Hi, we need a micro linear servo for our very small indoor and park flyers: 13.5 mm of stroke, one per control surface, moving a wire control rod directly. The rods are 0.6 to 0.8 mm wire with a Z-bend. On 4.2 V it has to push and pull 3.2 N at peak and 1.6 N for longer spells, and cross the full stroke in 0.13 s. It must know where it is at switch-on without hunting for an end, and it shouldn't drift under load if the signal stops.

The bay is 32 mm long, 22 mm wide and 11 mm high. Small pads hold the servo 1.5 mm off the bay floor, with four holes on a 16 x 20.4 mm rectangle (the 20.4 runs along the stroke) for 1.2 mm screws with 2.0 mm heads. Keep it under 4 g including its lead, which must be at least 200 mm long and end in a plug for a three-way JST SH header at 1.0 mm pitch. The flight controller supplies 3.2 to 4.2 V from one cell and a pulse centred on 1520 microseconds, at up to 333 Hz. Expect damp air and some dust, but no rain. Owners will want to get at the inside for cleaning.

Plan on 50,000 a year. We have the usual small-mechanism shop: milling, turning, grinding, presswork, moulding, heading and thread rolling, wire forming, laser cutting, printing for prototypes, and a board assembly line. Outside we can get castings, sintered and metal injection moulded parts, plating, motors, bearings, fasteners and cable sets.

# The design

**What the rod asks for**

1. **Speed and force.** 13.5 mm in 0.13 s is a mean of 104 mm/s, so the free speed must be higher to leave time for the run-up. The peak load is 3.2 N either way, and 1.6 N is the lasting load. The rod pulls above the drive axis, so it also tilts whatever carries it.

**Fitting the stroke into 32 mm**

2. **Motor beside the screw.** A 6 x 14 mm coreless motor in line with the screw needs 14 mm for the can and 18.5 mm for the slider's room. That is 32.5 mm before any wall or bearing. It would also drive the screw directly, which gives only about 0.9 N (decisions 4 and 6). Side by side, with the gears at one end, the body is 27.4 mm long.

3. **A screw, not a rack.** A rack on a 1 mm radius pinion needs 3.2 mN m. One gear stage gives 1.2 mN m, so a rack needs a second stage, and the rod could drive it back freely.

**Getting 3.2 N from a 6 mm motor**

4. **Motor and gears.**
   - Stall current is 4.2 V / 8 ohm = 0.52 A. At 0.71 mN m/A that is 0.37 mN m; I count on 0.30 after losses.
   - 40 teeth on 9 give 4.44:1, or about 1.2 mN m at the screw after gear losses.
   - At 55,600 rpm and 0.6 mm lead, the slider runs free at 55,600 / 4.44 x 0.6 / 60 = 125 mm/s. A stroke takes 0.108 s, which leaves 0.022 s for the run-up. A 5:1 ratio would leave only 0.009 s.

5. **Three starts on M1.4.** A single start of 0.3 mm pitch would need 104 / 0.3 x 60 x 4.44 = 92,000 motor rpm. A single start of 0.6 mm pitch would leave a core of only 0.66 mm. Three starts at 0.2 mm pitch give the 0.6 mm lead and keep a 1.15 mm core, enough for a shoulder against the bearing.

6. **Grease is part of the drive.** With friction 0.12, the thread takes 0.19 mN m per newton. The rod sits 2.85 mm above the screw, and the tilt adds about 0.13. The force is 1.2 / 0.32 = 3.7 N. Dry, at friction 0.2, it drops to about 2.5 N. So the slider has a grease well across its thread, and the neck behind the screw's collar holds grease for its plain bore.

7. **One ball bearing for thrust.** A plain thrust face of 0.65 mm mean radius would add 0.12 x 0.65 = 0.08 mN m per newton and bring the force down to 3.0 N. A 681 bearing (1 x 3 x 1 mm) at the far end takes thrust both ways, between a shoulder on the screw and a pressed brass bush. At the gear end a 1.6 mm collar runs in a 1.64 mm plain bore.

**Holding two axes 5.42 mm apart**

8. **Frame.** One PA6 moulding holds both axes. The can's 3.0 mm radius and the tunnel wall, 2.30 mm from the screw axis at that height, leave 0.12 mm between them.
   - Two hoops sit 0.04 mm low and press the can onto two rails, so the rails set the gear centres. A drop of epoxy under the rear hoop's bridge locks it.
   - The bearing snaps from above past a 2.88 mm throat. The pocket walls touch its outer ring only.
   - The hoops are open underneath, so only the screw's two bores need side pins.

9. **Gears.** Both are moulded PA6, module 0.22, pressed onto knurls. The wheel is 9.2 mm across and reaches 0.95 mm below the board, inside the 1.5 mm that the pads give. The bores are held to -0.04 / +0.05 mm, so the knurls still bite in damp nylon.

10. **Slider.** Acetal, with the thread tapped directly in it. A 1 mm fin stands through a 1.2 mm slot with rod holes of 0.65, 0.8 and 0.9 mm. Fin and foot have about 0.1 mm a side, which stops the slider turning.

**Knowing the position at switch-on**

11. **A wiper on printed tracks.** An encoder on the motor would have to find an end stop first and would move the control surface. A carbon track and a silver collector on the board, bridged by a wiper under the slider, read position at once. The tracks are 15.4 mm long, so 0.95 mm is left at each end of the stroke.

12. **The board is the base plate.** It is 0.6 mm FR4, 19 x 24 mm, set by the four airframe holes. Tracks and motor pads are on top; controller and bridge go underneath and aren't drawn. Cutting back one side between the tabs saves about 0.05 g. Two frame pegs, one in a hole and one in a slot, find the board while letting the nylon swell.

**Wires**

13. Three 0.55 mm wires, about 235 mm long and twisted, run from the board's far end to the plug. An epoxy bead takes the strain. Stall draws 0.5 A, and a reversal 0.9 A for 15 ms, against the plug's 1 A. Two short motor wires loop to the board with a few millimetres of slack for lifting the frame off.

**Making 50,000 a year**

- Frame, wheel, pinion, slider: injection moulded. The slider is then countersunk and tapped.
- Leadscrew: 304 stainless, headed from 1.27 mm wire, thread and knurls rolled, collar and journal ground.
- Bush: turned brass, drilled in the same holding.
- Wiper: 0.06 mm phosphor bronze from a progressive die, gold plated.
- Board: etched, tracks printed and cured, then reflowed and routed.
- Bought: motor, bearing, four 0.8 x 2.2 mm thread-forming screws, plug and contacts, wire, electronic components, inks, epoxy, grease.

**Assembly**

1. Snap the bearing into the frame.
2. Stake the wiper to the slider, fill the well, and put the slider in from below with its fin through the slot.
3. Press the wheel on the screw up to the collar, grease the neck, and wind the screw through the slider into the bearing.
4. Stand the screw's front tip on an anvil and press on the bush, so that neither bearing nor slider carries the press load.
5. Press the pinion on the motor, slide the motor in from behind to its lip, and glue it.
6. Wipe the tracks with grease, set the board on the pegs, and drive four screws from below.
7. Solder the wires, glue the lead, store both ends of the stroke, and test.

For cleaning, the servo comes off its pads, and the four screws underneath then free the board from the frame. The screw and its bush aren't meant to come apart.

**Check against the brief**

- Bay 32 x 22 x 11 mm: met, 27.4 x 19 x 9.2 mm without the flexible wires. On its pads it reaches 9.75 mm above the floor.
- Mounting holes: met, 1.3 mm holes on 16 x 20.4 mm. The frame's front motor-side boss is cut back for the screw head, with 0.1 mm to spare round its 2.0 mm.
- Stroke 13.5 mm: met, with 0.25 mm to the end walls at each end.
- 0.13 s on 4.2 V: to be tested; 0.108 s plus run-up.
- 3.2 N peak: to be tested; 3.7 N calculated at friction 0.12.
- 1.6 N lasting: to be tested for motor heat. It needs 1.6 x 0.32 = 0.51 mN m, 43% of stall torque.
- Under 4 g: met on an estimate of 3.3 g with the lead.
- Lead of 200 mm and plug: met, about 235 mm.
- Rods 0.6 to 0.8 mm: met, in holes of 0.65 to 0.9 mm, for a rod that leaves away from the gears. Toward them the wheel is in the way: it reaches 4.6 mm above the screw axis and the rod holes only 2.85 mm. The buyer has yet to be asked whether every rod can leave that way.
- Position at switch-on: met by the track, 15.4 mm long for 13.5 mm of stroke.
- Pulse at up to 333 Hz, 3.2 to 4.2 V: to be tested with the controller's software, which is still to be written.
- No drift without signal: to be tested. At friction 0.06 the rod drives the thread with 0.05 mN m per newton, and the tilt resists with 0.07. That is a thin margin, and the bridge adds nothing to it: without pulses it rests. This must change: the controller has to hold the last position by the wiper.
- Damp and dust: to be tested. The frame is open, with no seals.
- Access for cleaning: to be tested. The shorter motor wire is only about 7.6 mm long, which limits how far the frame swings. If a brush can't reach the tracks and thread, that wire must be longer.
- 50,000 a year: not shown yet. The processes above suit it, but mould cavities and cycle times have to be worked out.

Still open: the end walls have no buffers, and a blow at full speed would overload the small bearing. Each wall needs a buffer sized for that blow, and the controller must keep the slider off them. It must also rest the motor after 0.3 s of stall. Force and speed fall as the cell runs down, to about 2.8 N and 95 mm/s at 3.2 V; the brief sets both on 4.2 V.

design.py (build123d, millimetres) builds the pieces and their assembly, and ends with product, the parts list, where each made piece names the folder of its shop programs. Its other words: bodies: what moves as one, the first standing still; joins: how the copies of a body hold; joints: a tree, each at 0 in the pose drawn; flexible: thin and springy; stops: copies that meet at the end of a range; couples: gears, screws, belts and cables; cables: drawn only; order: each copy with the way it comes from, and how far; show: about six seconds of the product at work; stands: false if it is held, hung or bolted down; mounted: what a wall, door or bench holds; set: formed after fitting; in_place: wound, tied or threaded where it sits; carries: the load of its use; yearly: how many are made in a year; spec: the ratings, loads, sizes and flows of such a product; lead: screwed in along its way; drives: what moves each axis; tools: tool points with their payload; tolerances: datums, sizes and fits that matter, by piece.

FILE: design.py
"""Open-frame micro linear servo: 13.5 mm stroke, 3.2 N, 4.2 V."""
import math

from build123d import *


# Layout: y runs along the leadscrew away from the gears, x from motor to tunnel.
BOARD_TOP = 1.6
AXIS_H = 3.05  # screw and motor above the board
AXIS_Z = BOARD_TOP + AXIS_H
MOTOR_X = -5.42  # the gears' centre distance
STROKE = 13.5
OFF_NEUTRAL = -0.35

# Board
BOARD_X0, BOARD_X1, BOARD_L, BOARD_T = -12, 7, 24, 0.6
TAB_L, TAB_R, WAIST_X, WAIST_R = 3.6, 0.3, 4.2, 0.5
MOUNT_D, MOUNT_EDGE_X, MOUNT_EDGE_Y = 1.3, 1.5, 1.8  # airframe holes on a rectangle of 16 x 20.4, for 1.2 mm screws with heads to 2.0
MOUNTS = [(x, y) for x in (BOARD_X0 + MOUNT_EDGE_X, BOARD_X1 - MOUNT_EDGE_X) for y in (MOUNT_EDGE_Y, BOARD_L - MOUNT_EDGE_Y)]
SCREW_CLEAR_D = 1.0
NOTCH_TURN = -30
PEG_HOLE_D, PEG_SLOT_L = 1.0, 1.4  # a hole for the front peg and a slot for the rear one, so that the frame can swell
MOTOR_PADS = [(-8.8, 18.2), (-7.4, 16.4)]  # white and black wire
LEAD_PAD_X, LEAD_PAD_Y = (-7.9, -6.7, -5.5), 22.4  # ground, supply and signal
TRACK_X, TRACK_W, TRACK_L, TRACK_T = 0.95, 1.2, 15.4, 0.025  # carbon track and silver collector, as printed and cured on the bare laminate

# Frame, standing on z = 0
DRAFT, CORE_DRAFT = 1, 0.6
TUNNEL_X0, TUNNEL_X1, TUNNEL_Y0, TUNNEL_Y1, TUNNEL_H, TUNNEL_R = -2.35, 2.65, -0.3, 21.95, 5.3, 0.3
ROOM_W, ROOM_Y0, ROOM_Y1, ROOF_T = 3.4, 0.95, 19.45, 0.7
SLOT_W = 1.2
SKIRT_X = 2.95
BOSS_D, BOSS_H, BOSS_EDGE_R, BOSS_BLEND = 2.4, 1.7, 0.1, 0.3
PILOT_D, PILOT_MOUTH_D, PILOT_MOUTH_L = 0.65, 0.9, 0.1
HEAD_ROOM_D = 2.2  # the motor side's front boss gives way to the airframe screw's head
PEG_D, PEG_L, PEGS = 0.95, 0.55, [(2.35, 5.5), (2.35, 17.5)]  # they find the board before the wiper meets it
TUNNEL_BOSSES = [(3.3, 0.95), (3.3, 20.7)]
MOTOR_BOSSES = [(-8.75, 1.0), (-8.75, 10.7)]
BOSSES = TUNNEL_BOSSES + MOTOR_BOSSES
CRADLE_X, CRADLE_Y0, CRADLE_Y1, CRADLE_R = -9, -0.1, 11.8, 0.4
RAIL_H, RAIL_NOTCH, LIP_OPENING = 2.7, 1.0, 4.8
FLOOR_GAP = 3.4  # the cradle is open under the can
HOOP_GRIP = 0.04  # the hoops lie this much too low; their bridges give, and they press the can into the cradle's vee, which sets the mesh
HOOP_Y, HOOP_W, HOOP_T, HOOP_BLEND, HOOP_EDGE_R = (3.4, 9.1), 1.75, 0.5, 0.5, 0.15
BRIDGE_W, BRIDGE_H, BRIDGE_R, BRIDGE_GAP_W, BRIDGE_GAP_H = 2.4, 4.2, 0.6, 1.4, 3.6  # heights above the axis
BRIDGE_LEAN, GLUE_L = 8, 1.4
PAD_X, PAD_W, PAD_Y0, PAD_Y1, PAD_H = -1.8, 0.45, 3.3, 9.8, 0.1  # raised strip that ties the hoops to the roof
PANEL_W, PANEL_L, PANEL_DEEP = 3.6, 2.3, 0.04  # sunk field round the bearing pocket
POCKET_Y, POCKET_MOUTH_W = 20.35, 3.1
POCKET_PLAY, THROAT_W, THROAT_LEAD = 0.02, 2.88, 0.5  # the bearing snaps dry past two lips into a seat of its own size; the walls take the thrust
WALL_RELIEF_D, WALL_HOLE_D = 2.4, 1.7  # both walls touch the outer ring only; the inner one closes in again against dust
PLAIN_BORE_D, BORE_MOUTH, LEAD_IN = 1.64, 0.1, 0.15  # 0.04 over the ground collar

# Motor: coreless 6 x 14
MOTOR_D = 6
MOTOR_L, MOTOR_Y, MOTOR_EDGE_R = 14, 0.5, 0.4
CAP_RIM, CAN_NOTCH_W, CAN_NOTCH_L, CAN_NOTCH_TURN = 0.3, 1.4, 0.9, 12  # the end cap's rim, and the notch through it and the can
NOSE_D, NOSE_L, CAP_D, CAP_T = 2.2, 0.5, 5.5, 1.2
SHAFT_D, SHAFT_OUT, SHAFT_IN, SHAFT_PLAY, SHAFT_TIP_R = 0.8, 3.9, 11, 0.03, 0.2
KNURL_D, KNURL_L, KNURL_RIDGES, RIDGE_W = 0.89, 1.5, 10, 0.16  # straight knurl under the pinion

# Gears: they run at 5.42 to 5.44 centres, and bear 5.37 (still free) to 5.50 (contact ratio 1.15)
MODULE, PRESSURE_ANGLE, BACKLASH, TIP_CLEAR, ROOT_ROUND = 0.22, 20, 0.045, 0.07, 0.04
WHEEL_D, PINION_D = 9.2, 2.55
WHEEL_TEETH, WHEEL_SHIFT, WHEEL_FACE, WHEEL_Y, WHEEL_TURN = 40, -0.35, 0.8, -2.2, 26
HUB_D, HUB_L, WINDOW_D, SPOKES, SPOKE_W = 3, 1.4, 6, 3, 1.8
DIMPLE_D, DIMPLE_AT, DIMPLE_DEEP = 0.9, 2.65, 0.08
PINION_TEETH, PINION_SHIFT, PINION_L, PINION_Y = 9, 0.4, 2, -2.4
PINION_BORE, PINION_MOUTH_D = 0.79, 0.95  # pressed on the motor's knurl
GEAR_BORE_LIMITS = [-0.04, 0.05]  # both moulded bores stay under their knurls, also when the nylon is damp

# Leadscrew: M1.4 x 0.2 with three starts, knurled under wheel and bush
THREAD_D, PITCH, STARTS = 1.4, 0.2, 3
LEAD = PITCH * STARTS
WIRE_D = 1.27  # the wheel's seat and the thread's blank
SCREW_Y0, SCREW_Y1, SCREW_TIP_R, TIP_CHAMFER = -2.5, 24, 0.3, 0.1
COLLAR_D, COLLAR_Y0, COLLAR_Y1 = 1.6, WHEEL_Y + HUB_L, 0.7
THREAD_Y0 = 1.0
SHOULDER_D = 1.2  # ground square through full threads; no larger land would pass the slider's thread
JOURNAL_D, JOURNAL_L, JOURNAL_LEAD = 0.99, 0.8, 0.15  # slides into the bearing's bore of 0.992 to 1.000, behind a cone
WHEEL_BORE, WHEEL_KNURL_D, WHEEL_KNURL_Y, WHEEL_KNURL_L = 1.26, 1.35, -2.1, 1.1
BAND_D, BAND_L, BAND_KNURL_D = 0.86, 0.9, 0.94  # the bush's seat, knurled all along; its ridges pass through the bearing and bite into the widest drilled bush
TAIL_D = 0.82  # pilots the bush, which slips over it

# Ball bearing 681 (ISO 15: 1 x 3 x 1) and the bush that clamps its inner ring
BEARING_D, BEARING_BORE, BEARING_W, INNER_RING_D, RING_GAP = 3, 1, 1, 1.6, 0.05
BUSH_D, BUSH_L, BUSH_NOSE_D, BUSH_NOSE_L, BUSH_CHAMFER = 1.9, 2.1, 1.5, 0.25, 0.05
BUSH_BORE = 0.85  # drilled; it grips the knurl over 0.8 only, so that pressing it on can't buckle the screw

# Slider, about the screw's axis
SLIDER_L = 4.4
FOOT_W, FOOT_Z0, FOOT_Z1 = 3.16, -2.25, -1.2
BODY_W, BODY_Z, SHOULDER_R = 2.6, 1.25, 0.3
FIN_T, FIN_Z, FIN_R, FIN_EDGE_R = 1, 3.75, 0.9, 0.2
ROD_HOLES, ROD_PITCH, ROD_Z = (0.9, 0.8, 0.65), 1.4, 2.85  # a rod in the largest hole clears the roof by 0.15
NUT_MOUTH_D = 1.6  # countersink that starts the screw
WELL_L, WELL_H = 0.8, 1.8  # grease well across the middle of the thread, closed toward the tracks
STUD_D, STUD_Y, STUD_HEAD_D, STUD_HEAD_T = 0.5, (-1.6, 0), 0.95, 0.25

# Wiper: two fingers on each track, beside a short middle tongue
WIPER_T, WIPER_Y0, WIPER_BASE_L, TONGUE_W, TONGUE_L, WIPER_HOLE_D = 0.06, -2.15, 0.5, 0.9, 2.6, 0.55
FINGER_W, FINGER_GAP, FINGER_ROOT, FINGER_SLOPE, TIP_BEND, TIP_L, WIPER_BEND_R = 0.3, 0.15, 0.6, 13, 50, 0.3, 0.2
PAIR_W = 2 * FINGER_W + FINGER_GAP
WIPER_FREE = 9

# Frame screws
SCREW_D, SCREW_L, SCREW_PITCH, HEAD_D, HEAD_T = 0.8, 2.2, 0.25, 1.6, 0.4  # two diameters in the boss
RECESS_L, RECESS_W, RECESS_DEEP = 0.9, 0.2, 0.3

# Lead and plug: the nose, 4 x 2.8 with three ways at 1.0, mates with a JST SH header
LEAD_D, MOTOR_WIRE_D, TWIST_PITCH = 0.55, 0.4, 11
TWIST_R, TWIST_START, FLAT_PITCH = 0.35, -10, 0.9
PLUG_L, PLUG_W, PLUG_H, PLUG_PITCH, PLUG_LUG_W, PLUG_LUG_L = 5, 4, 2.8, 1, 5, 2
GROOVE_L, GROOVE_DEEP, GROOVE_H, GROOVE_Z = 1.7, 0.2, 0.25, (0, 0.5, 1.05)
CONTACT_W, CONTACT_H, CONTACT_L, CONTACT_X, CONTACT_Z = 0.7, 1.2, 3.9, -1.9, 1.1
PIN_W, PIN_H, MOUTH_W, LANCE_L, LANCE_W = 0.25, 0.7, 0.4, 1.5, 0.5
PLUG_AT, PLUG_TURN = (18.5, 14.9, 0), 41
RELIEF_W, RELIEF_L, RELIEF_T, RELIEF_R = 4.2, 1.4, 0.8, 0.6
LEAD_FLAT = [(-3.5, 28.7, 0.6, 40), (0.2, 30.8, 0.8, 26)]  # side by side before the twist: place and heading
LEAD_WAY = [  # the middle of the twisted lead, from board to plug
    (3.4, 32.2, 1.0), (7.0, 33.4, 1.0), (10.4, 34.4, 1.1), (13.2, 35.7, 1.7), (16.2, 37.1, 2.2),
    (19.9, 38.5, 2.1), (23.9, 39.5, 2.2), (28.2, 39.5, 2.5), (31.9, 37.8, 2.7), (34.0, 32.8, 2.9), (32.5, 28.5, 2.4), (28.8, 26.5, 2.7),
    (23.7, 26.6, 3.3), (18.4, 28.2, 4.0), (14.0, 31.0, 5.5), (12.6, 35.0, 6.9), (14.4, 38.0, 7.0), (18.3, 40.0, 6.6), (22.8, 40.6, 6.4),
    (27.4, 39.4, 5.7), (31.5, 35.5, 4.7), (33.1, 30.7, 4.1), (31.5, 27.3, 3.9), (27.9, 26.1, 4.7), (22.8, 27.5, 5.6), (17.4, 31.0, 5.6),
    (15.8, 35.0, 5.0), (18.1, 38.7, 3.7), (22.0, 40.6, 3.0), (26.2, 41.2, 2.4), (29.9, 40.3, 1.6), (32.9, 37.3, 1.2), (32.9, 31.3, 1.2),
    (30.8, 27.4, 0.7), (27.7, 25.7, 1.4), (23.8, 25.3, 2.4), (19.3, 26.2, 3.2), (13.5, 31.0, 2.0), (14.7, 34.6, 1.0), (18.7, 36.4, 0.7),
    (22.5, 38.1, 0.7), (26.5, 38.9, 0.9), (29.3, 36.7, 1.0), (28.7, 31.9, 1.4), (26.2, 29.1, 1.3), (24.1, 26.2, 1.0), (23.2, 22.5, 0.8),
    (22.4, 19.3, 1.0)]

NEUTRAL_Y = (ROOM_Y0 + ROOM_Y1) / 2
SLIDER_Y = NEUTRAL_Y + OFF_NEUTRAL
BAND_Y = POCKET_Y + JOURNAL_L + JOURNAL_LEAD
CAP_Y = MOTOR_Y + MOTOR_L
MOTOR_LOOPS = [[(-6.1, CAP_Y, 6.4), (-6.2, 17.0, 6.4), (-6.5, 19.4, 5.1), (-7.3, 20.4, 3.4), (-8.4, 19.7, 2.1)],
               [(-4.3, CAP_Y, 3.8), (-4.3, 16.6, 3.6), (-4.8, 17.9, 3.1), (-5.9, 18.3, 2.6), (-7.0, 17.7, 2.1)]]
BOARD_Z = BOARD_TOP - BOARD_T
LEAD_Z = BOARD_Z - LEAD_D / 2
WIPER_DROP = AXIS_H + FOOT_Z0 - TRACK_T
BASE = (Align.CENTER, Align.CENTER, Align.MIN)
TOP = (Align.CENTER, Align.CENTER, Align.MAX)
FORWARD = (Align.MIN, Align.CENTER, Align.CENTER)


def span(x0, x1, y0, y1, radius=0):
    """A rectangle by its sides."""
    with BuildSketch() as outline:
        with Locations(((x0 + x1) / 2, (y0 + y1) / 2)):
            Rectangle(x1 - x0, y1 - y0)
        if radius:
            fillet(outline.vertices(), radius)
    return outline.sketch


def across(y):
    """The plane across the screw at y: its x and y are the product's x and z, its normal points to the gears."""
    return Plane.XZ.offset(-y)


def make_board():
    with BuildPart() as board:
        with BuildSketch() as outline:
            add(span(BOARD_X0, BOARD_X1, 0, BOARD_L))
            add(span(WAIST_X, BOARD_X1, TAB_L, BOARD_L - TAB_L), mode=Mode.SUBTRACT)
            fillet([v for v in outline.vertices() if BOARD_X0 + 1 < v.X < BOARD_X1 - 1 and v.Y < BOARD_L / 2], WAIST_R)
            fillet([v for v in outline.vertices() if not BOARD_X0 + 1 < v.X < BOARD_X1 - 1], TAB_R)
            with Locations(Location(TUNNEL_BOSSES[1], NOTCH_TURN) * Location((BOSS_D / 2, 0))):
                SlotCenterToCenter(BOSS_D, SCREW_CLEAR_D, mode=Mode.SUBTRACT)
            with Locations(PEGS[1]):
                SlotOverall(PEG_SLOT_L, PEG_HOLE_D, rotation=90, mode=Mode.SUBTRACT)
        extrude(amount=BOARD_T)
        for places, d in ((MOUNTS, MOUNT_D), ([TUNNEL_BOSSES[0], *MOTOR_BOSSES], SCREW_CLEAR_D), (PEGS[:1], PEG_HOLE_D)):
            with Locations(*places):
                Hole(d / 2)
    return board.part


def make_track():
    """A film printed on the board and cured: carbon for the resistor, silver for the collector."""
    with BuildPart() as track:
        Box(TRACK_W, TRACK_L, TRACK_T, align=BASE)
    return track.part


def tunnel_room():
    """The slider's room and its slot, open to the board."""
    with BuildPart() as room:
        extrude(span(-ROOM_W / 2, ROOM_W / 2, ROOM_Y0, ROOM_Y1), amount=TUNNEL_H, taper=CORE_DRAFT)
        with BuildSketch(Plane.XY.offset(TUNNEL_H - ROOF_T)):
            Rectangle(2 * ROOM_W, 3 * ROOM_Y1)
            Rectangle(SLOT_W, 3 * ROOM_Y1, mode=Mode.SUBTRACT)
        extrude(amount=ROOF_T, mode=Mode.SUBTRACT)
        fillet([e for e in room.edges().filter_by(Axis.Y) if e.center().Z > 1 and abs(e.center().X) > SLOT_W], TUNNEL_R)
    return room.part


def hoop_band(y):
    """The drafted slice of the frame in which one hoop stands."""
    with BuildPart() as band:
        with BuildSketch(Plane.YZ):
            with Locations((y, 0)):
                Trapezoid(HOOP_W, 2 * TUNNEL_H, 90 - DRAFT, align=(Align.CENTER, Align.MIN))
        extrude(amount=-BOARD_X0, both=True)
    return band.part


def bridge_gap():
    """The room under a hoop's bridge, from the motor's axis up."""
    with BuildSketch() as gap:
        with Locations((MOTOR_X, AXIS_H)):
            Rectangle(BRIDGE_GAP_W, BRIDGE_GAP_H, align=(Align.CENTER, Align.MIN))
        fillet(gap.vertices().group_by(Axis.Y)[-1], BRIDGE_R / 3)
    return gap.sketch


def hoop_window(y):
    """What lies under a hoop: open to the board, so that the hoop needs no side core."""
    middle = AXIS_H - HOOP_GRIP
    with BuildPart() as window:
        with BuildSketch(across(y)):
            add(bridge_gap())
            with Locations((MOTOR_X, middle)):
                Circle(MOTOR_D / 2)
            with Locations((MOTOR_X, 0)):
                Trapezoid(MOTOR_D + 2 * middle * math.tan(math.radians(CORE_DRAFT)), middle, 90 - CORE_DRAFT, align=(Align.CENTER, Align.MIN))
        extrude(amount=HOOP_W, both=True)
        add(hoop_band(y), mode=Mode.INTERSECT)
    return window.part


def hoop(y):
    """One hoop with its raised bridge, before the window is cut."""
    outer = MOTOR_D / 2 + HOOP_T
    on_ring = lambda v: abs(math.hypot(v.X - MOTOR_X, v.Y - AXIS_H) - outer) < 1e-4
    with BuildPart() as ring:
        with BuildSketch(across(y)) as arch:
            with Locations((MOTOR_X, AXIS_H)):
                Trapezoid(BRIDGE_W + 2 * BRIDGE_H * math.tan(math.radians(BRIDGE_LEAN)), BRIDGE_H, 90 - BRIDGE_LEAN, align=(Align.CENTER, Align.MIN))
                fillet(arch.vertices().group_by(Axis.Y)[-1], BRIDGE_R)
                Circle(outer)
            add(span(BOARD_X0, 0, -outer, AXIS_H), mode=Mode.SUBTRACT)
            Polygon((CRADLE_X, 0), (-SLOT_W, 0), (-SLOT_W, TUNNEL_H), (MOTOR_X, TUNNEL_H), (MOTOR_X, AXIS_H), (MOTOR_X - outer, AXIS_H), align=None)
            fillet([v for v in arch.vertices() if on_ring(v) and v.Y > RAIL_H + 1], HOOP_BLEND)
        extrude(amount=HOOP_W, both=True)
        add(hoop_band(y), mode=Mode.INTERSECT)
        sides = ring.faces().sort_by(Axis.Y)
        fillet([e for side in (sides[0], sides[-1]) for e in side.edges() if e.center().Z > 0.1 and e.center().X < -SLOT_W - 0.1], HOOP_EDGE_R)
    return ring.part


def motor_cradle():
    """Two rails that the can lies between, and a lip at the front that it stops against."""
    with BuildPart() as cradle:
        extrude(span(CRADLE_X, 0, CRADLE_Y0, CRADLE_Y1, CRADLE_R), amount=RAIL_H, taper=DRAFT)
        with BuildSketch(across(MOTOR_Y)):
            with Locations((MOTOR_X, AXIS_H)):
                Circle(MOTOR_D / 2)
                Rectangle(FLOOR_GAP, 2 * AXIS_H)
            add(span(MOTOR_X, 0, BOSS_H, TUNNEL_H))
        extrude(amount=-CRADLE_Y1, mode=Mode.SUBTRACT)
        with BuildSketch(across(MOTOR_Y)):
            with Locations((MOTOR_X, AXIS_H)):
                Circle(LIP_OPENING / 2)
        extrude(amount=MOTOR_Y - CRADLE_Y0, mode=Mode.SUBTRACT)
        with BuildSketch(Plane.XY.offset(BOSS_H)):  # the outer rail gives way over the two screws
            add(span(BOARD_X0, MOTOR_X, MOTOR_Y, MOTOR_Y + RAIL_NOTCH))
            add(span(BOARD_X0, MOTOR_X, HOOP_Y[1], CRADLE_Y1))
        extrude(amount=RAIL_H, mode=Mode.SUBTRACT)
    return cradle.part


def wall_bores():
    """The plain bore in the front wall, and the stepped hole through both walls of the bearing pocket."""
    screw_axis = Axis((0, 0, AXIS_H), (0, 1, 0))
    with BuildPart() as front:
        with BuildSketch(Plane.XY.offset(AXIS_H)):
            mouth, bore = PLAIN_BORE_D / 2 + 2 * BORE_MOUTH, PLAIN_BORE_D / 2
            Polygon((0, TUNNEL_Y0 - BORE_MOUTH), (mouth, TUNNEL_Y0 - BORE_MOUTH), (bore, TUNNEL_Y0 + BORE_MOUTH), (bore, ROOM_Y0 + LEAD_IN), (0, ROOM_Y0 + LEAD_IN), align=None)
        revolve(axis=screw_axis)
    with BuildPart() as rear:
        with BuildSketch(Plane.XY.offset(AXIS_H)):
            add(span(0, WALL_HOLE_D / 2, ROOM_Y1 - LEAD_IN, TUNNEL_Y1))
            add(span(0, WALL_RELIEF_D / 2, POCKET_Y - LEAD_IN, TUNNEL_Y1))
        revolve(axis=screw_axis)
    return front.part, rear.part


def bearing_pocket():
    """A round seat under two lips, and the way down to it. The lips are bumped off the mould's blade."""
    lip = math.sqrt(BEARING_D ** 2 - THROAT_W ** 2) / 2
    side = [(THROAT_W / 2, lip), (BEARING_D / 2, lip + THROAT_LEAD), (POCKET_MOUTH_W / 2, TUNNEL_H - AXIS_H)]
    with BuildPart() as pocket:
        with BuildSketch(across(POCKET_Y + BEARING_W / 2)):
            with Locations((0, AXIS_H)):
                Circle(BEARING_D / 2)
                Polygon(*side, *((-x, z) for x, z in reversed(side)), align=None)
        extrude(amount=(BEARING_W + POCKET_PLAY) / 2, both=True)
    return pocket.part


def cored_holes():
    """The screws' pilots with their lead-ins, and a hollow that keeps the wall even under the bearing."""
    with BuildPart() as holes:
        with Locations(*BOSSES):
            Cone(PILOT_D / 2, PILOT_D / 2 - BOSS_H * math.tan(math.radians(DRAFT)), BOSS_H, align=BASE)
            Cone(PILOT_MOUTH_D / 2, PILOT_D / 2 - (PILOT_MOUTH_D - PILOT_D) / 2, 2 * PILOT_MOUTH_L, align=BASE)
        extrude(span(-ROOM_W / 2, ROOM_W / 2, ROOM_Y1 + ROOF_T, TUNNEL_Y1 - ROOF_T, TUNNEL_R), amount=AXIS_H - BEARING_D / 2 - ROOF_T, taper=DRAFT)
    return holes.part


def skirt():
    """The skirt along the tunnel, blended into a screw boss at each end."""
    (x, front), (_, rear) = TUNNEL_BOSSES
    with BuildPart() as skirt:
        with BuildSketch() as plan:
            add(span(0, SKIRT_X, front, rear))
            for y in (front, rear):
                add(span(0, x, y - BOSS_D / 2, y + BOSS_D / 2))
            with Locations(*TUNNEL_BOSSES):
                Circle(BOSS_D / 2)
            fillet([v for v in plan.vertices() if abs(v.X - SKIRT_X) < 1e-4], BOSS_BLEND)
        extrude(amount=BOSS_H, taper=DRAFT)
        fillet([e for e in skirt.edges().group_by(Axis.Z)[-1] if e.center().X > 0.1], BOSS_EDGE_R)
    return skirt.part


def make_frame():
    with BuildPart() as frame:
        # tunnel
        extrude(span(TUNNEL_X0, TUNNEL_X1, TUNNEL_Y0, TUNNEL_Y1), amount=TUNNEL_H, taper=DRAFT)
        fillet([e for e in frame.edges() if e.center().Z > 1], TUNNEL_R)
        with Locations((0, TUNNEL_Y1 - TUNNEL_R - PANEL_L / 2 - LEAD_IN, TUNNEL_H)):
            Box(PANEL_W, PANEL_L, PANEL_DEEP, align=TOP, mode=Mode.SUBTRACT)
        # skirt and screw bosses
        add(skirt())
        with Locations(*MOTOR_BOSSES):
            Cone(BOSS_D / 2, BOSS_D / 2 - BOSS_H * math.tan(math.radians(DRAFT)), BOSS_H, align=BASE)
        with Locations(MOUNTS[0]):
            Cone(HEAD_ROOM_D / 2, HEAD_ROOM_D / 2 + BOSS_H * math.tan(math.radians(DRAFT)), BOSS_H, align=BASE, mode=Mode.SUBTRACT)
        # motor cradle and hoops
        add(motor_cradle())
        with BuildSketch(across(MOTOR_Y)):
            with Locations((MOTOR_X, AXIS_H)):
                Circle(MOTOR_D / 2)
        extrude(amount=-MOTOR_L, mode=Mode.SUBTRACT)
        for y in HOOP_Y:
            add(hoop(y))
            add(hoop_window(y), mode=Mode.SUBTRACT)
        with BuildSketch(Plane.XY.offset(TUNNEL_H + PAD_H)):
            add(span(PAD_X - PAD_W, PAD_X, PAD_Y0, PAD_Y1))
        extrude(amount=-PAD_H - 2 * TUNNEL_R)
        # slider room, bearing pocket, bores and pilots
        add(tunnel_room(), mode=Mode.SUBTRACT)
        add(bearing_pocket(), mode=Mode.SUBTRACT)
        add(list(wall_bores()), mode=Mode.SUBTRACT)
        add(cored_holes(), mode=Mode.SUBTRACT)
        # locating pegs
        with Locations(*PEGS):
            Cone(PEG_D / 2 - PEG_L * math.tan(math.radians(DRAFT)), PEG_D / 2, PEG_L, align=TOP)
        chamfer(frame.edges().group_by(Axis.Z)[0], LEAD_IN)
    return frame.part


def gear_outline(teeth, outside_d, shift, mate_d):
    """Involute teeth, with roots that clear the mate's tips; the first points along +x."""
    alpha = math.radians(PRESSURE_ANGLE)
    pitch_r = MODULE * teeth / 2
    base_r, tip_r, root_r = pitch_r * math.cos(alpha), outside_d / 2, -MOTOR_X - mate_d / 2 - TIP_CLEAR
    thick = MODULE * (math.pi / 2 + 2 * shift * math.tan(alpha)) - BACKLASH / 2
    involute = lambda a: math.tan(a) - a
    half = lambda r: thick / (2 * pitch_r) + involute(alpha) - involute(math.acos(min(base_r / r, 1)))
    polar = lambda r, a: (r * math.cos(a), r * math.sin(a))
    foot_r = root_r + ROOT_ROUND
    start = max(base_r, foot_r)
    radii = [start + (tip_r - start) * f for f in (0, 0.15, 0.4, 0.7, 1)]
    step = 2 * math.pi / teeth
    with BuildLine() as tooth:
        for side in (-1, 1):
            Spline([polar(r, side * half(r)) for r in radii])
            if foot_r < base_r:
                Line(polar(foot_r, side * half(start)), polar(start, side * half(start)))
        ThreePointArc(polar(tip_r, -half(tip_r)), (tip_r, 0), polar(tip_r, half(tip_r)))
        ThreePointArc(polar(foot_r, half(start)), polar(root_r, step / 2), polar(foot_r, step - half(start)))
    with BuildSketch() as outline:
        make_face([edge.rotate(Axis.Z, 360 * k / teeth) for k in range(teeth) for edge in tooth.edges()])
    return outline.sketch


def make_wheel():
    with BuildPart() as wheel:
        extrude(gear_outline(WHEEL_TEETH, WHEEL_D, WHEEL_SHIFT, PINION_D), amount=WHEEL_FACE)
        with BuildSketch():
            Circle(WINDOW_D / 2)
            Circle(HUB_D / 2, mode=Mode.SUBTRACT)
            with PolarLocations(WINDOW_D / 2, SPOKES):
                Rectangle(WINDOW_D, SPOKE_W, mode=Mode.SUBTRACT)
        extrude(amount=WHEEL_FACE, mode=Mode.SUBTRACT)
        Cylinder(HUB_D / 2, HUB_L, align=BASE)
        Hole(WHEEL_BORE / 2)
        chamfer(wheel.edges().group_by(Axis.Z)[-1].sort_by(SortBy.RADIUS)[0], TIP_CHAMFER)
        with Locations((DIMPLE_AT, 0)):
            Cylinder(DIMPLE_D / 2, DIMPLE_DEEP, align=BASE, mode=Mode.SUBTRACT)
    return wheel.part


def make_pinion():
    with BuildPart() as pinion:
        extrude(gear_outline(PINION_TEETH, PINION_D, PINION_SHIFT, WHEEL_D), amount=PINION_L)
        with Locations((0, 0, PINION_L)):
            CounterSinkHole(PINION_BORE / 2, PINION_MOUTH_D / 2, counter_sink_angle=90)
    return pinion.part


def knurl(crest_d):
    """The ridges of a straight knurl, in section."""
    with BuildSketch() as ridges:
        with PolarLocations(crest_d / 2, KNURL_RIDGES):
            Polygon((0, 0), (-RIDGE_W / 2, RIDGE_W / 2), (-RIDGE_W / 2, -RIDGE_W / 2), align=None)
    return ridges.sketch


def bearing_seat():
    """Radius and place along the screw: the thread's lead-in, the shoulder, the journal and its cone."""
    return [(THREAD_D / 2, POCKET_Y - TIP_CHAMFER), (SHOULDER_D / 2, POCKET_Y), (JOURNAL_D / 2, POCKET_Y), (JOURNAL_D / 2, POCKET_Y + JOURNAL_L), (BAND_D / 2, BAND_Y)]


def screw_tail():
    """Radius and place along the screw: the end of the knurled band, and the pilot behind it."""
    end = BAND_Y + BAND_L
    return [(BAND_D / 2, end), (TAIL_D / 2, end + TIP_CHAMFER), (TAIL_D / 2, SCREW_Y1 - TIP_CHAMFER), (TAIL_D / 2 - TIP_CHAMFER, SCREW_Y1), (0, SCREW_Y1)]


def make_leadscrew():
    with BuildPart() as screw:
        with BuildSketch(Plane.XZ):
            add(span(0, WIRE_D / 2, SCREW_Y0, THREAD_Y0))
            add(span(0, COLLAR_D / 2, COLLAR_Y0, COLLAR_Y1))
            Polygon((0, THREAD_Y0), (THREAD_D / 2, THREAD_Y0), *bearing_seat(), *screw_tail(), align=None)
        revolve(axis=Axis.Z)
        fillet(screw.edges().group_by(Axis.Z)[0], SCREW_TIP_R)
        for d, start, length in ((WHEEL_KNURL_D, WHEEL_KNURL_Y, WHEEL_KNURL_L), (BAND_KNURL_D, BAND_Y, BAND_L)):
            extrude(Plane.XY.offset(start) * knurl(d), amount=length, dir=(0, 0, 1))
    return screw.part


def make_journal_grease():
    """It fills the neck behind the collar and feeds the plain bore."""
    with BuildPart() as grease:
        Cylinder(COLLAR_D / 2, ROOM_Y0 - COLLAR_Y1, align=BASE)
        Hole(WIRE_D / 2)
    return grease.part


def make_bush():
    with BuildPart() as bush:
        with BuildSketch(Plane.XZ):
            flank = (BUSH_D - BUSH_NOSE_D) / 2
            Polygon((0, 0), (BUSH_NOSE_D / 2, 0), (BUSH_NOSE_D / 2, BUSH_NOSE_L), (BUSH_D / 2, BUSH_NOSE_L + flank), (BUSH_D / 2, BUSH_L), (0, BUSH_L), align=None)
        revolve(axis=Axis.Z)
        Hole(BUSH_BORE / 2)
        chamfer(bush.edges().group_by(Axis.Z)[0].sort_by(SortBy.RADIUS)[0], BUSH_CHAMFER)
    return bush.part


def make_slider(staked=True, bore=THREAD_D):
    """As staked and tapped; the moulding has straight studs and a smaller bore."""
    with BuildPart() as slider:
        with BuildSketch(Plane.YZ) as fin:
            add(span(-SLIDER_L / 2, SLIDER_L / 2, 0, FIN_Z))
            fillet(fin.vertices().group_by(Axis.Y)[-1], FIN_R)
        extrude(amount=FIN_T / 2, both=True)
        fillet([e for e in slider.edges() if abs(e.center().X) > FIN_T / 4 and e.center().Z > 0.01], FIN_EDGE_R)
        with BuildSketch(Plane.XZ) as section:
            add(span(-BODY_W / 2, BODY_W / 2, FOOT_Z1, BODY_Z))
            fillet(section.vertices().group_by(Axis.Y)[-1], SHOULDER_R)
            add(span(-FOOT_W / 2, FOOT_W / 2, FOOT_Z0, FOOT_Z1))
            fillet([v for v in section.vertices() if abs(v.X) > BODY_W / 2 + 0.01 and v.Y > FOOT_Z0 + 0.01], FIN_EDGE_R)
        extrude(amount=SLIDER_L / 2, both=True)
        with BuildSketch(Plane.XZ):
            Circle(bore / 2)
        extrude(amount=SLIDER_L, both=True, mode=Mode.SUBTRACT)
        if bore == THREAD_D:
            with Locations(across(-SLIDER_L / 2)):
                CounterSinkHole(bore / 2, NUT_MOUTH_D / 2, depth=SLIDER_L, counter_sink_angle=90)
        with BuildSketch(Plane.YZ):
            SlotOverall(WELL_H, WELL_L, rotation=90)
        extrude(amount=BODY_W, both=True, mode=Mode.SUBTRACT)
        with BuildSketch(Plane.YZ):
            for k, d in enumerate(ROD_HOLES):
                with Locations(((k - 1) * ROD_PITCH, ROD_Z)):
                    Circle(d / 2)
        extrude(amount=FIN_T, both=True, mode=Mode.SUBTRACT)
        with Locations([(0, y, FOOT_Z0) for y in STUD_Y]):
            if staked:
                Cylinder(STUD_D / 2, WIPER_T, align=TOP)
                with Locations((0, 0, -WIPER_T)):
                    Cylinder(STUD_HEAD_D / 2, STUD_HEAD_T, align=TOP)
            else:
                Cylinder(STUD_D / 2, WIPER_T + STUD_HEAD_T * (STUD_HEAD_D / STUD_D) ** 2, align=TOP)
    return slider.part


def make_thread_grease():
    """It fills the slider's well round the screw; the film that it leaves on the thread is not drawn"""
    with BuildPart() as grease:
        with BuildSketch(Plane.YZ):
            SlotOverall(WELL_H, WELL_L, rotation=90)
        extrude(amount=WELL_H / 2, both=True)
        with BuildSketch(Plane.XZ):
            Circle(THREAD_D / 2)
        extrude(amount=WELL_L, both=True, mode=Mode.SUBTRACT)
    return grease.part


def finger_length():
    """The straight of a finger between its two bends, so that its knee lies on the track."""
    slope = math.radians(FINGER_SLOPE)
    return (WIPER_DROP - WIPER_T - (2 * WIPER_BEND_R + WIPER_T) * (1 - math.cos(slope))) / math.sin(slope)


def contact_y():
    """How far behind the slider's middle the fingers touch the tracks."""
    slope = math.radians(FINGER_SLOPE)
    return WIPER_Y0 + FINGER_ROOT + (2 * WIPER_BEND_R + WIPER_T) * math.sin(slope) + finger_length() * math.cos(slope)


def make_wiper():
    """Along x, hanging under z = 0."""
    width, middle_r = 2 * TRACK_X + PAIR_W, WIPER_BEND_R + WIPER_T / 2
    with BuildPart() as wiper:
        with BuildSketch():
            add(span(0, WIPER_BASE_L, -width / 2, width / 2))
            add(span(0, TONGUE_L, -TONGUE_W / 2, TONGUE_W / 2))
            with Locations([(y - WIPER_Y0, 0) for y in STUD_Y]):
                Circle(WIPER_HOLE_D / 2, mode=Mode.SUBTRACT)
        extrude(amount=-WIPER_T)
        for y in [track + side * (FINGER_W + FINGER_GAP) / 2 for track in (-TRACK_X, TRACK_X) for side in (-1, 1)]:
            with BuildLine(Plane.XZ.offset(-y)) as path:
                root = Line((WIPER_BASE_L, -WIPER_T / 2), (FINGER_ROOT, -WIPER_T / 2))
                down = JernArc(root @ 1, root % 1, middle_r, -FINGER_SLOPE)
                arm = Line(down @ 1, down @ 1 + (down % 1) * finger_length())
                knee = JernArc(arm @ 1, arm % 1, middle_r, TIP_BEND)
                Line(knee @ 1, knee @ 1 + (knee % 1) * TIP_L)
            with BuildSketch(Plane.YZ.offset(WIPER_BASE_L)):
                with Locations((y, -WIPER_T / 2)):
                    Rectangle(FINGER_W, WIPER_T)
            sweep(path=path.line)
    return wiper.part


def make_motor_can():
    with BuildPart() as can:
        Cylinder(MOTOR_D / 2, MOTOR_L - CAP_RIM, align=BASE)
        fillet(can.edges().group_by(Axis.Z)[0], MOTOR_EDGE_R)
        Cylinder(NOSE_D / 2, NOSE_L, align=TOP)
        with Locations((0, 0, MOTOR_L)):
            Cylinder(CAP_D / 2, CAP_T, align=TOP, mode=Mode.SUBTRACT)
        with Locations((0, -CAP_D / 2, MOTOR_L)):
            Box(CAN_NOTCH_W, CAP_T, CAN_NOTCH_L, align=TOP, mode=Mode.SUBTRACT)
        with Locations((0, 0, -NOSE_L)):
            Cylinder(SHAFT_D / 2 + SHAFT_PLAY, NOSE_L + SHAFT_IN + SHAFT_PLAY, align=BASE, mode=Mode.SUBTRACT)
    return can.part


def make_motor_end_cap():
    """Hanging under z = 0."""
    with BuildPart() as cap:
        Cylinder(CAP_D / 2, CAP_T, align=TOP)
        Cylinder(MOTOR_D / 2, CAP_RIM, align=TOP)
        with Locations((0, -CAP_D / 2)):
            Box(CAN_NOTCH_W, CAP_T, CAN_NOTCH_L, align=TOP, mode=Mode.SUBTRACT)
    return cap.part


def make_motor_shaft():
    with BuildPart() as shaft:
        with Locations((0, 0, -SHAFT_OUT)):
            Cylinder(SHAFT_D / 2, SHAFT_OUT + SHAFT_IN, align=BASE)
        fillet(shaft.edges().group_by(Axis.Z)[0], SHAFT_TIP_R)
        extrude(Plane.XY.offset(PINION_Y + PINION_L / 2 - MOTOR_Y) * knurl(KNURL_D), amount=KNURL_L / 2, both=True)
    return shaft.part


def make_motor_glue():
    """A drop of adhesive under the rear hoop's bridge, which keeps the can from creeping or turning."""
    with BuildPart() as glue:
        with BuildSketch(across(0)):
            add(bridge_gap())
            with Locations((MOTOR_X, AXIS_H)):
                Circle(MOTOR_D / 2, mode=Mode.SUBTRACT)
        extrude(amount=GLUE_L / 2, both=True)
    return glue.part


def make_bearing_outer_ring():
    with BuildPart() as ring:
        Cylinder(BEARING_D / 2, BEARING_W, align=BASE)
        chamfer(ring.edges().filter_by(GeomType.CIRCLE), RING_GAP)
        Hole(INNER_RING_D / 2 + RING_GAP)
    return ring.part


def make_bearing_inner_ring():
    with BuildPart() as ring:
        Cylinder(INNER_RING_D / 2, BEARING_W, align=BASE)
        Hole(BEARING_BORE / 2)
    return ring.part


def make_frame_screw():
    with BuildPart() as screw:
        Cylinder(HEAD_D / 2, HEAD_T, align=BASE)
        fillet(screw.edges().group_by(Axis.Z)[-1], HEAD_T / 2)
        Cylinder(SCREW_D / 2, SCREW_L, align=TOP)
        chamfer(screw.edges().group_by(Axis.Z)[0], TIP_CHAMFER)
        with BuildSketch(Plane.XY.offset(HEAD_T)):
            Rectangle(RECESS_L, RECESS_W)
            Rectangle(RECESS_W, RECESS_L)
        extrude(amount=-RECESS_DEEP, mode=Mode.SUBTRACT)
    return screw.part


def make_plug_housing():
    """The wires leave toward +x."""
    with BuildPart() as plug:
        Box(PLUG_L, PLUG_W, PLUG_H, align=BASE)
        with Locations(((PLUG_L - PLUG_LUG_L) / 2, 0)):
            Box(PLUG_LUG_L, PLUG_LUG_W, PLUG_H, align=BASE)
        fillet(plug.edges().filter_by(Axis.Z), LEAD_IN)
        with Locations([(PLUG_L / 2 - PLUG_LUG_L - GROOVE_L / 2, side * PLUG_W / 2, z) for side in (-1, 1) for z in GROOVE_Z]):
            Box(GROOVE_L, 2 * GROOVE_DEEP, GROOVE_H, mode=Mode.SUBTRACT)  # grooves beside the keying rib
        with Locations([(0, k * PLUG_PITCH, CONTACT_Z) for k in (-1, 0, 1)]):
            with Locations((CONTACT_X, 0)):
                Box(PLUG_L, CONTACT_W, CONTACT_H, align=FORWARD, mode=Mode.SUBTRACT)  # contact chambers
            Box(PLUG_L, MOUTH_W, PIN_H, mode=Mode.SUBTRACT)  # mouths for the header's pins
            Box(LANCE_L, LANCE_W, CONTACT_Z, align=TOP, mode=Mode.SUBTRACT)  # lance windows
    return plug.part


def make_plug_contact():
    with BuildPart() as contact:
        Box(CONTACT_L, CONTACT_W, CONTACT_H, align=FORWARD)
        Box(CONTACT_L / 3, PIN_W, PIN_H, align=FORWARD, mode=Mode.SUBTRACT)
        with BuildSketch(Plane.YZ.offset(CONTACT_L)):
            Circle(LEAD_D / 2)
        extrude(amount=-CONTACT_L / 3, mode=Mode.SUBTRACT)
    return contact.part


def make_strain_relief():
    """A bead of adhesive over the three wires, hanging under z = 0."""
    with BuildPart() as bead:
        extrude(span(-RELIEF_W / 2, RELIEF_W / 2, -RELIEF_L / 2, RELIEF_L / 2, RELIEF_R), amount=-RELIEF_T)
        fillet(bead.edges().group_by(Axis.Z)[0], RELIEF_R / 2)
        with BuildSketch(Plane.XZ):
            with Locations([(x - LEAD_PAD_X[1], -LEAD_D / 2) for x in LEAD_PAD_X]):
                Circle(LEAD_D / 2 + 0.02)
        extrude(amount=RELIEF_L, both=True, mode=Mode.SUBTRACT)
    return bead.part


def on_axis(x, y, turn=0):
    """Lays a piece's z along the product's y, at the height of the screw; turn is seen from the gear end."""
    return Location((x, y, AXIS_Z), (-90, 0, -turn))


def cable_through(points, first, last):
    """Points on the frame, each with the way the wire runs there."""
    points = [Vector(p) for p in points]
    ways = [Vector(first), *((c - b).normalized() + (b - a).normalized() for a, b, c in zip(points, points[1:], points[2:])), Vector(last)]
    return [["frame", [round(v, 2) for v in p], [round(v, 3) for v in w.normalized()]] for p, w in zip(points, ways)]


def lead_wire(k):
    """One of the three wires: flat from its pad, twisted left-handed along the lead, and fanned out into its contact."""
    way = Edge.make_spline([Vector(p) for p in LEAD_WAY])
    steps = 4 * round(way.length / TWIST_PITCH) + 1  # quarter turns; the last leaves the wires in the plug's order
    points = [(LEAD_PAD_X[k], LEAD_PAD_Y - 0.5, LEAD_Z), (LEAD_PAD_X[k], BOARD_L + 0.4, LEAD_Z)]
    points += [(Location(at, (0, 0, heading)) * Location((0, (1 - k) * FLAT_PITCH, 0))).position for *at, heading in LEAD_FLAT]
    for i in range(steps + 1):
        at, along = way @ (i / steps), way % (i / steps)
        left = Vector(0, 0, 1).cross(along).normalized()
        angle = math.radians(TWIST_START - 120 * k - 90 * i)
        points.append(at + (left * math.cos(angle) + along.cross(left) * math.sin(angle)) * TWIST_R)
    ends = [(PLUG * Location((x, (1 - k) * PLUG_PITCH, CONTACT_Z))).position for x in (PLUG_L / 2 + 0.2, 1)]
    return cable_through(points + ends, (0, 1, 0), ends[1] - ends[0])


def motor_wire(k):
    """From the motor's end cap in a loop to its pad on the board."""
    return cable_through([*MOTOR_LOOPS[k], (*MOTOR_PADS[k], BOARD_TOP + MOTOR_WIRE_D / 2)], (0, 1, 0.1), (0, -1, 0))

PLUG = Location(PLUG_AT, (0, 0, PLUG_TURN))
TRACK_Y = round(NEUTRAL_Y + contact_y(), 1)
RATIO = WHEEL_TEETH / PINION_TEETH
PINION_TURN = -RATIO * (WHEEL_TURN - 180 / WHEEL_TEETH)

if __name__ == "__main__":
    frame_screw, plug_contact = make_frame_screw(), make_plug_contact()
    assembly = Compound(children=[
        Location((0, 0, BOARD_Z)) * make_board(),  # Board-1
        Location((TRACK_X, TRACK_Y, BOARD_TOP)) * make_track(),  # Carbon track-1
        Location((-TRACK_X, TRACK_Y, BOARD_TOP)) * make_track(),  # Silver track-1
        Location((0, 0, BOARD_TOP)) * make_frame(),  # Frame-1
        *[Location((x, y, BOARD_Z), (180, 0, 0)) * frame_screw for x, y in BOSSES],  # Frame screw
        on_axis(MOTOR_X, MOTOR_Y, -CAN_NOTCH_TURN) * make_motor_can(),  # Motor can-1
        on_axis(MOTOR_X, CAP_Y, -CAN_NOTCH_TURN) * make_motor_end_cap(),  # Motor end cap-1
        Location((0, HOOP_Y[1], BOARD_TOP)) * make_motor_glue(),  # Motor glue-1
        on_axis(MOTOR_X, MOTOR_Y) * make_motor_shaft(),  # Motor shaft-1
        on_axis(MOTOR_X, PINION_Y, PINION_TURN) * make_pinion(),  # Pinion-1
        on_axis(0, WHEEL_Y, WHEEL_TURN) * make_wheel(),  # Wheel-1
        on_axis(0, 0) * make_leadscrew(),  # Leadscrew-1
        on_axis(0, COLLAR_Y1) * make_journal_grease(),  # Journal grease-1
        on_axis(0, POCKET_Y) * make_bearing_outer_ring(),  # Bearing outer ring-1
        on_axis(0, POCKET_Y) * make_bearing_inner_ring(),  # Bearing inner ring-1
        on_axis(0, POCKET_Y + BEARING_W) * make_bush(),  # Retaining bush-1
        Location((0, SLIDER_Y, AXIS_Z)) * make_slider(),  # Slider-1
        Location((0, SLIDER_Y, AXIS_Z)) * make_thread_grease(),  # Thread grease-1
        Location((0, SLIDER_Y + WIPER_Y0, AXIS_Z + FOOT_Z0), (0, 0, 90)) * make_wiper(),  # Wiper-1
        Location((LEAD_PAD_X[1], BOARD_L - RELIEF_L / 2, BOARD_Z)) * make_strain_relief(),  # Strain relief-1
        PLUG * make_plug_housing(),  # Plug housing-1
        *[PLUG * Location((CONTACT_X, k * PLUG_PITCH, CONTACT_Z)) * plug_contact for k in (1, 0, -1)],  # Plug contact
    ])

MOTOR = "coreless motor 6 x 14, knurled shaft 0.8, 8 ohm, 50000 rpm at 3.7 V"
BEARING = "ball bearing 681, 1 x 3 x 1"
GREASE = "synthetic PTFE grease for plastics and potentiometer tracks, NLGI 2, friction 0.06 to 0.12"
JST = "plug for JST SH header, 3 ways, 1.0 mm pitch, 1 A, with crimp contacts"
FRAME_SCREWS = [f"Frame screw-{k + 1}" for k in range(len(BOSSES))]
TRAVEL = [-STROKE / 2 - OFF_NEUTRAL, STROKE / 2 - OFF_NEUTRAL]

product = {
    "name": "Micro linear servo",
    "yearly": 50000,
    "pieces": {
        "Board": {"folder": "board", "material": "FR4", "finish": "#1b1b1d plastic"},
        "Frame": {"folder": "frame", "material": "PA6", "finish": "#1c1a19 plastic"},
        "Wheel": {"folder": "wheel", "material": "PA6", "finish": "#e4e4e2 plastic"},
        "Pinion": {"folder": "pinion", "material": "PA6", "finish": "#e4e4e2 plastic"},
        "Slider": {"folder": "slider", "material": "acetal (POM)", "finish": "#e4e4e2 plastic", "set": True,
                   "threads": [{"male": False, "d": THREAD_D, "pitch": PITCH, "from": [0, -SLIDER_L / 2, 0], "to": [0, SLIDER_L / 2, 0]}]},
        "Leadscrew": {"folder": "leadscrew", "material": "stainless steel 304", "finish": "stainless steel",
                      "threads": [{"male": True, "d": THREAD_D, "pitch": PITCH, "from": [0, 0, POCKET_Y], "to": [0, 0, THREAD_Y0]}]},
        "Retaining bush": {"folder": "retaining_bush", "material": "brass C360", "finish": "brass"},
        "Wiper": {"folder": "wiper", "material": "phosphor bronze", "finish": "gold", "flexible": True},
        "Motor can": {"bought": MOTOR, "material": "steel, nickel plated", "finish": "nickel", "grams": 1.5},
        "Motor end cap": {"bought": MOTOR, "material": "PBT", "finish": "#d6d1bd plastic", "grams": 0.04},
        "Motor shaft": {"bought": MOTOR, "material": "stainless steel", "finish": "steel", "grams": 0.06},
        "Bearing outer ring": {"bought": BEARING, "material": "bearing steel", "finish": "steel", "grams": 0.022},
        "Bearing inner ring": {"bought": BEARING, "material": "bearing steel", "finish": "steel", "grams": 0.008},
        "Frame screw": {"bought": "thread-forming pan head screw 0.8 x 2.2, cross recess 000", "material": "steel", "finish": "blackened steel",
                        "threads": [{"male": True, "d": SCREW_D, "pitch": -SCREW_PITCH, "from": [0, 0, 0], "to": [0, 0, -SCREW_L]}]},
        # Only the inks, resin and grease are bought: the maker prints the tracks through the board's screens and dispenses the rest
        "Carbon track": {"bought": "carbon resistor ink, screen printed to 5 kohm", "material": "carbon in resin", "finish": "#3a3a3c paint", "grams": 0.001},
        "Silver track": {"bought": "silver conductor ink, screen printed", "material": "silver in resin", "finish": "silver", "grams": 0.001},
        "Strain relief": {"bought": "epoxy resin adhesive, one bead", "material": "epoxy resin", "finish": "#c9b87a plastic", "grams": 0.005},
        "Motor glue": {"bought": "epoxy resin adhesive, one drop", "material": "epoxy resin", "finish": "#6f6230 plastic", "grams": 0.001},
        "Thread grease": {"bought": GREASE, "material": "grease", "finish": "#e9e4d2 plastic", "grams": 0.001},
        "Journal grease": {"bought": GREASE, "material": "grease", "finish": "#e9e4d2 plastic", "grams": 0.0002},
        "Plug housing": {"bought": JST, "material": "PBT", "finish": "#ecece6 plastic", "grams": 0.05},
        "Plug contact": {"bought": JST, "material": "phosphor bronze", "finish": "tin", "grams": 0.01},
    },
    "tolerances": {
        "Wheel": {"features": [{"at": [0, 0, HUB_L / 2], "size": GEAR_BORE_LIMITS}]},
        "Pinion": {"features": [{"at": [0, 0, PINION_L / 2], "size": GEAR_BORE_LIMITS}]},
    },
    "bodies": {
        "frame": ["Board-1", "Frame-1"],
        "rotor": ["Motor shaft-1", "Pinion-1"],
        "screw": ["Leadscrew-1", "Wheel-1", "Bearing inner ring-1", "Retaining bush-1", "Journal grease-1"],
        "slider": ["Slider-1", "Wiper-1", "Thread grease-1"],
    },
    "joins": [
        ["Motor can-1", "Frame-1", "press"],
        ["Motor glue-1", "Motor can-1", "glue"],
        ["Motor glue-1", "Frame-1", "glue"],
        ["Bearing outer ring-1", "Frame-1", "snap"],
        ["Carbon track-1", "Board-1", "glue"],  # both tracks hold by their own cured binder
        ["Silver track-1", "Board-1", "glue"],
        ["Strain relief-1", "Board-1", "glue"],
        ["Pinion-1", "Motor shaft-1", "press"],
        ["Wheel-1", "Leadscrew-1", "press"],
        ["Retaining bush-1", "Leadscrew-1", "press"],
        ["Slider-1", "Wiper-1", "stake"],
    ],
    "joints": [
        {"name": "stroke", "type": "slide", "on": "frame", "moves": "slider", "at": [0, SLIDER_Y, AXIS_Z], "axis": [0, 1, 0], "range": TRAVEL},
        {"name": "leadscrew", "type": "hinge", "on": "frame", "moves": "screw", "at": [0, POCKET_Y, AXIS_Z], "axis": [0, 1, 0]},
        {"name": "rotor", "type": "hinge", "on": "frame", "moves": "rotor", "at": [MOTOR_X, MOTOR_Y, AXIS_Z], "axis": [0, 1, 0]},
    ],
    # The range is the controller's; the tunnel's end walls stop the slider 0.25 beyond it
    "stops": [{"joint": "stroke", "at": end, "between": ["Slider-1", "Frame-1"]} for end in TRAVEL],
    "couples": [  # the rotor drives the screw and the screw the slider; counted back here from the output
        {"follows": "leadscrew", "drive": "stroke", "ratio": -360 / LEAD, "starts": STARTS, "between": ["Leadscrew-1", "Slider-1"]},
        {"follows": "rotor", "drive": "leadscrew", "ratio": -RATIO, "between": ["Pinion-1", "Wheel-1"]},
    ],
    # On 4.2 V: 55,600 rpm / (40 / 9) x 0.6 mm = 125 mm/s, or 0.13 s a stroke with the run-up.
    # 0.30 mN m at stall is 1.2 mN m at the screw. Greased, with the rod cocking the slider, that gives 3.7 N at the fin (friction 0.12) to 5.7 N (0.06).
    "drives": [{"joint": "stroke", "by": ["Motor can-1", "Motor shaft-1"], "rated": 1.6, "peak": 3.2, "speed": 104}],
    "tools": [{"on": "Slider-1", "at": [0, SLIDER_Y, AXIS_Z + ROD_Z], "payload_kg": 0.329}],  # the rod's peak force, not a weight that it carries
    # Rail VCC: 3.2 to 4.2 V from the flight controller, 0.5 A at stall, by the red and black wires (32 AWG; plug 1 A) to J1.
    # Rail VDD: VCC through R3 and C6, 5 mA, for the controller U1 and the sensor.
    # Motor: bridge Q1 to Q4 (0.63 A lasting; a reversal draws 0.9 A for 15 ms), by the short white and black wires from J2.
    # Sensor: carbon track straight across VDD, the converter's reference, so that its resistance drops out; wiper and silver track to U1 pin 20, all on the board.
    # Stall: U1 sees that the slider stands, and rests the bridge after 0.3 s.
    # Command: 1520 us at neutral, up to 333 Hz, by the long white wire to U1 pin 16. No brake, fan or stop button: without pulses the bridge rests.
    "cables": [
        *({"d": LEAD_D, "finish": colour, "through": lead_wire(k)} for k, colour in enumerate(("black plastic", "#d93a22 plastic", "#e2e2e2 plastic"))),
        {"d": MOTOR_WIRE_D, "finish": "#d9d6c8 plastic", "through": motor_wire(0)},
        {"d": MOTOR_WIRE_D, "finish": "black plastic", "through": motor_wire(1)},
    ],
    "order": [
        {"put": ["Frame-1"]},
        {"put": ["Bearing outer ring-1", "Bearing inner ring-1"], "from": [0, 0, 1], "travel": 5},
        {"group": "slider", "steps": [{"put": ["Wiper-1"]}, {"put": ["Slider-1"], "from": [0, 0, 1], "travel": 2},
                                      {"put": ["Thread grease-1"], "in_place": "poured"}]},
        {"put": ["@slider"], "from": [0, 0, -1], "travel": 9},
        {"group": "screw", "steps": [{"put": ["Leadscrew-1"]}, {"put": ["Wheel-1"], "from": [0, -1, 0], "travel": 3},
                                     {"put": ["Journal grease-1"], "in_place": "poured"}]},
        {"put": ["@screw"], "from": [0, -1, 0], "travel": 27, "lead": LEAD, "at": [0, 0, AXIS_Z]},  # wound through the slider
        {"put": ["Retaining bush-1"], "from": [0, 1, 0], "travel": 5},  # the screw's front tip stands on the anvil, so neither bearing nor slider is loaded
        {"group": "motor", "steps": [{"put": ["Motor can-1", "Motor end cap-1", "Motor shaft-1"]}, {"put": ["Pinion-1"], "from": [0, -1, 0], "travel": 4}]},
        {"put": ["@motor"], "from": [0, 1, 0], "travel": 27},
        {"put": ["Motor glue-1"], "in_place": "poured"},
        # The tracks take a wipe of the same grease, against wear and oxide, which is not drawn
        {"group": "board", "steps": [{"put": ["Board-1"]}, {"put": ["Carbon track-1", "Silver track-1"], "from": [0, 0, 1], "travel": 2}]},
        {"put": ["@board"], "from": [0, 0, -1], "travel": 4},
        {"put": FRAME_SCREWS, "from": [0, 0, -1], "travel": 4},
        # The plug comes on its lead, which is soldered on here with the motor's wires
        {"put": ["Plug housing-1", "Plug contact-1", "Plug contact-2", "Plug contact-3"], "from": [0, 0, 1], "travel": 4},
        {"put": ["Strain relief-1"], "in_place": "poured"},
    ],
    "show": [
        {"move": {"stroke": TRAVEL[1]}, "seconds": 1.5},
        {"move": {"stroke": TRAVEL[0]}, "seconds": 2.5},
        {"move": {"stroke": 3}, "seconds": 1.2},
        {"move": {"stroke": 0}, "seconds": 0.8},
    ],
    "carries": [{"on": ["Slider-1"], "newtons": 3.2, "way": [0, -1, 0]}],
    "stands": False,
    "mounted": ["Board-1"],
    "spec": {
        "grams": 3.3,
        "size": [None, None, 9],
        "volts": 4.2,
        "watts": 2.1,
        "loads": [{"on": "Slider-1", "newtons": 3.2, "way": [0, 1, 0], "at": [0, SLIDER_Y, AXIS_Z + ROD_Z]}],
    },
}
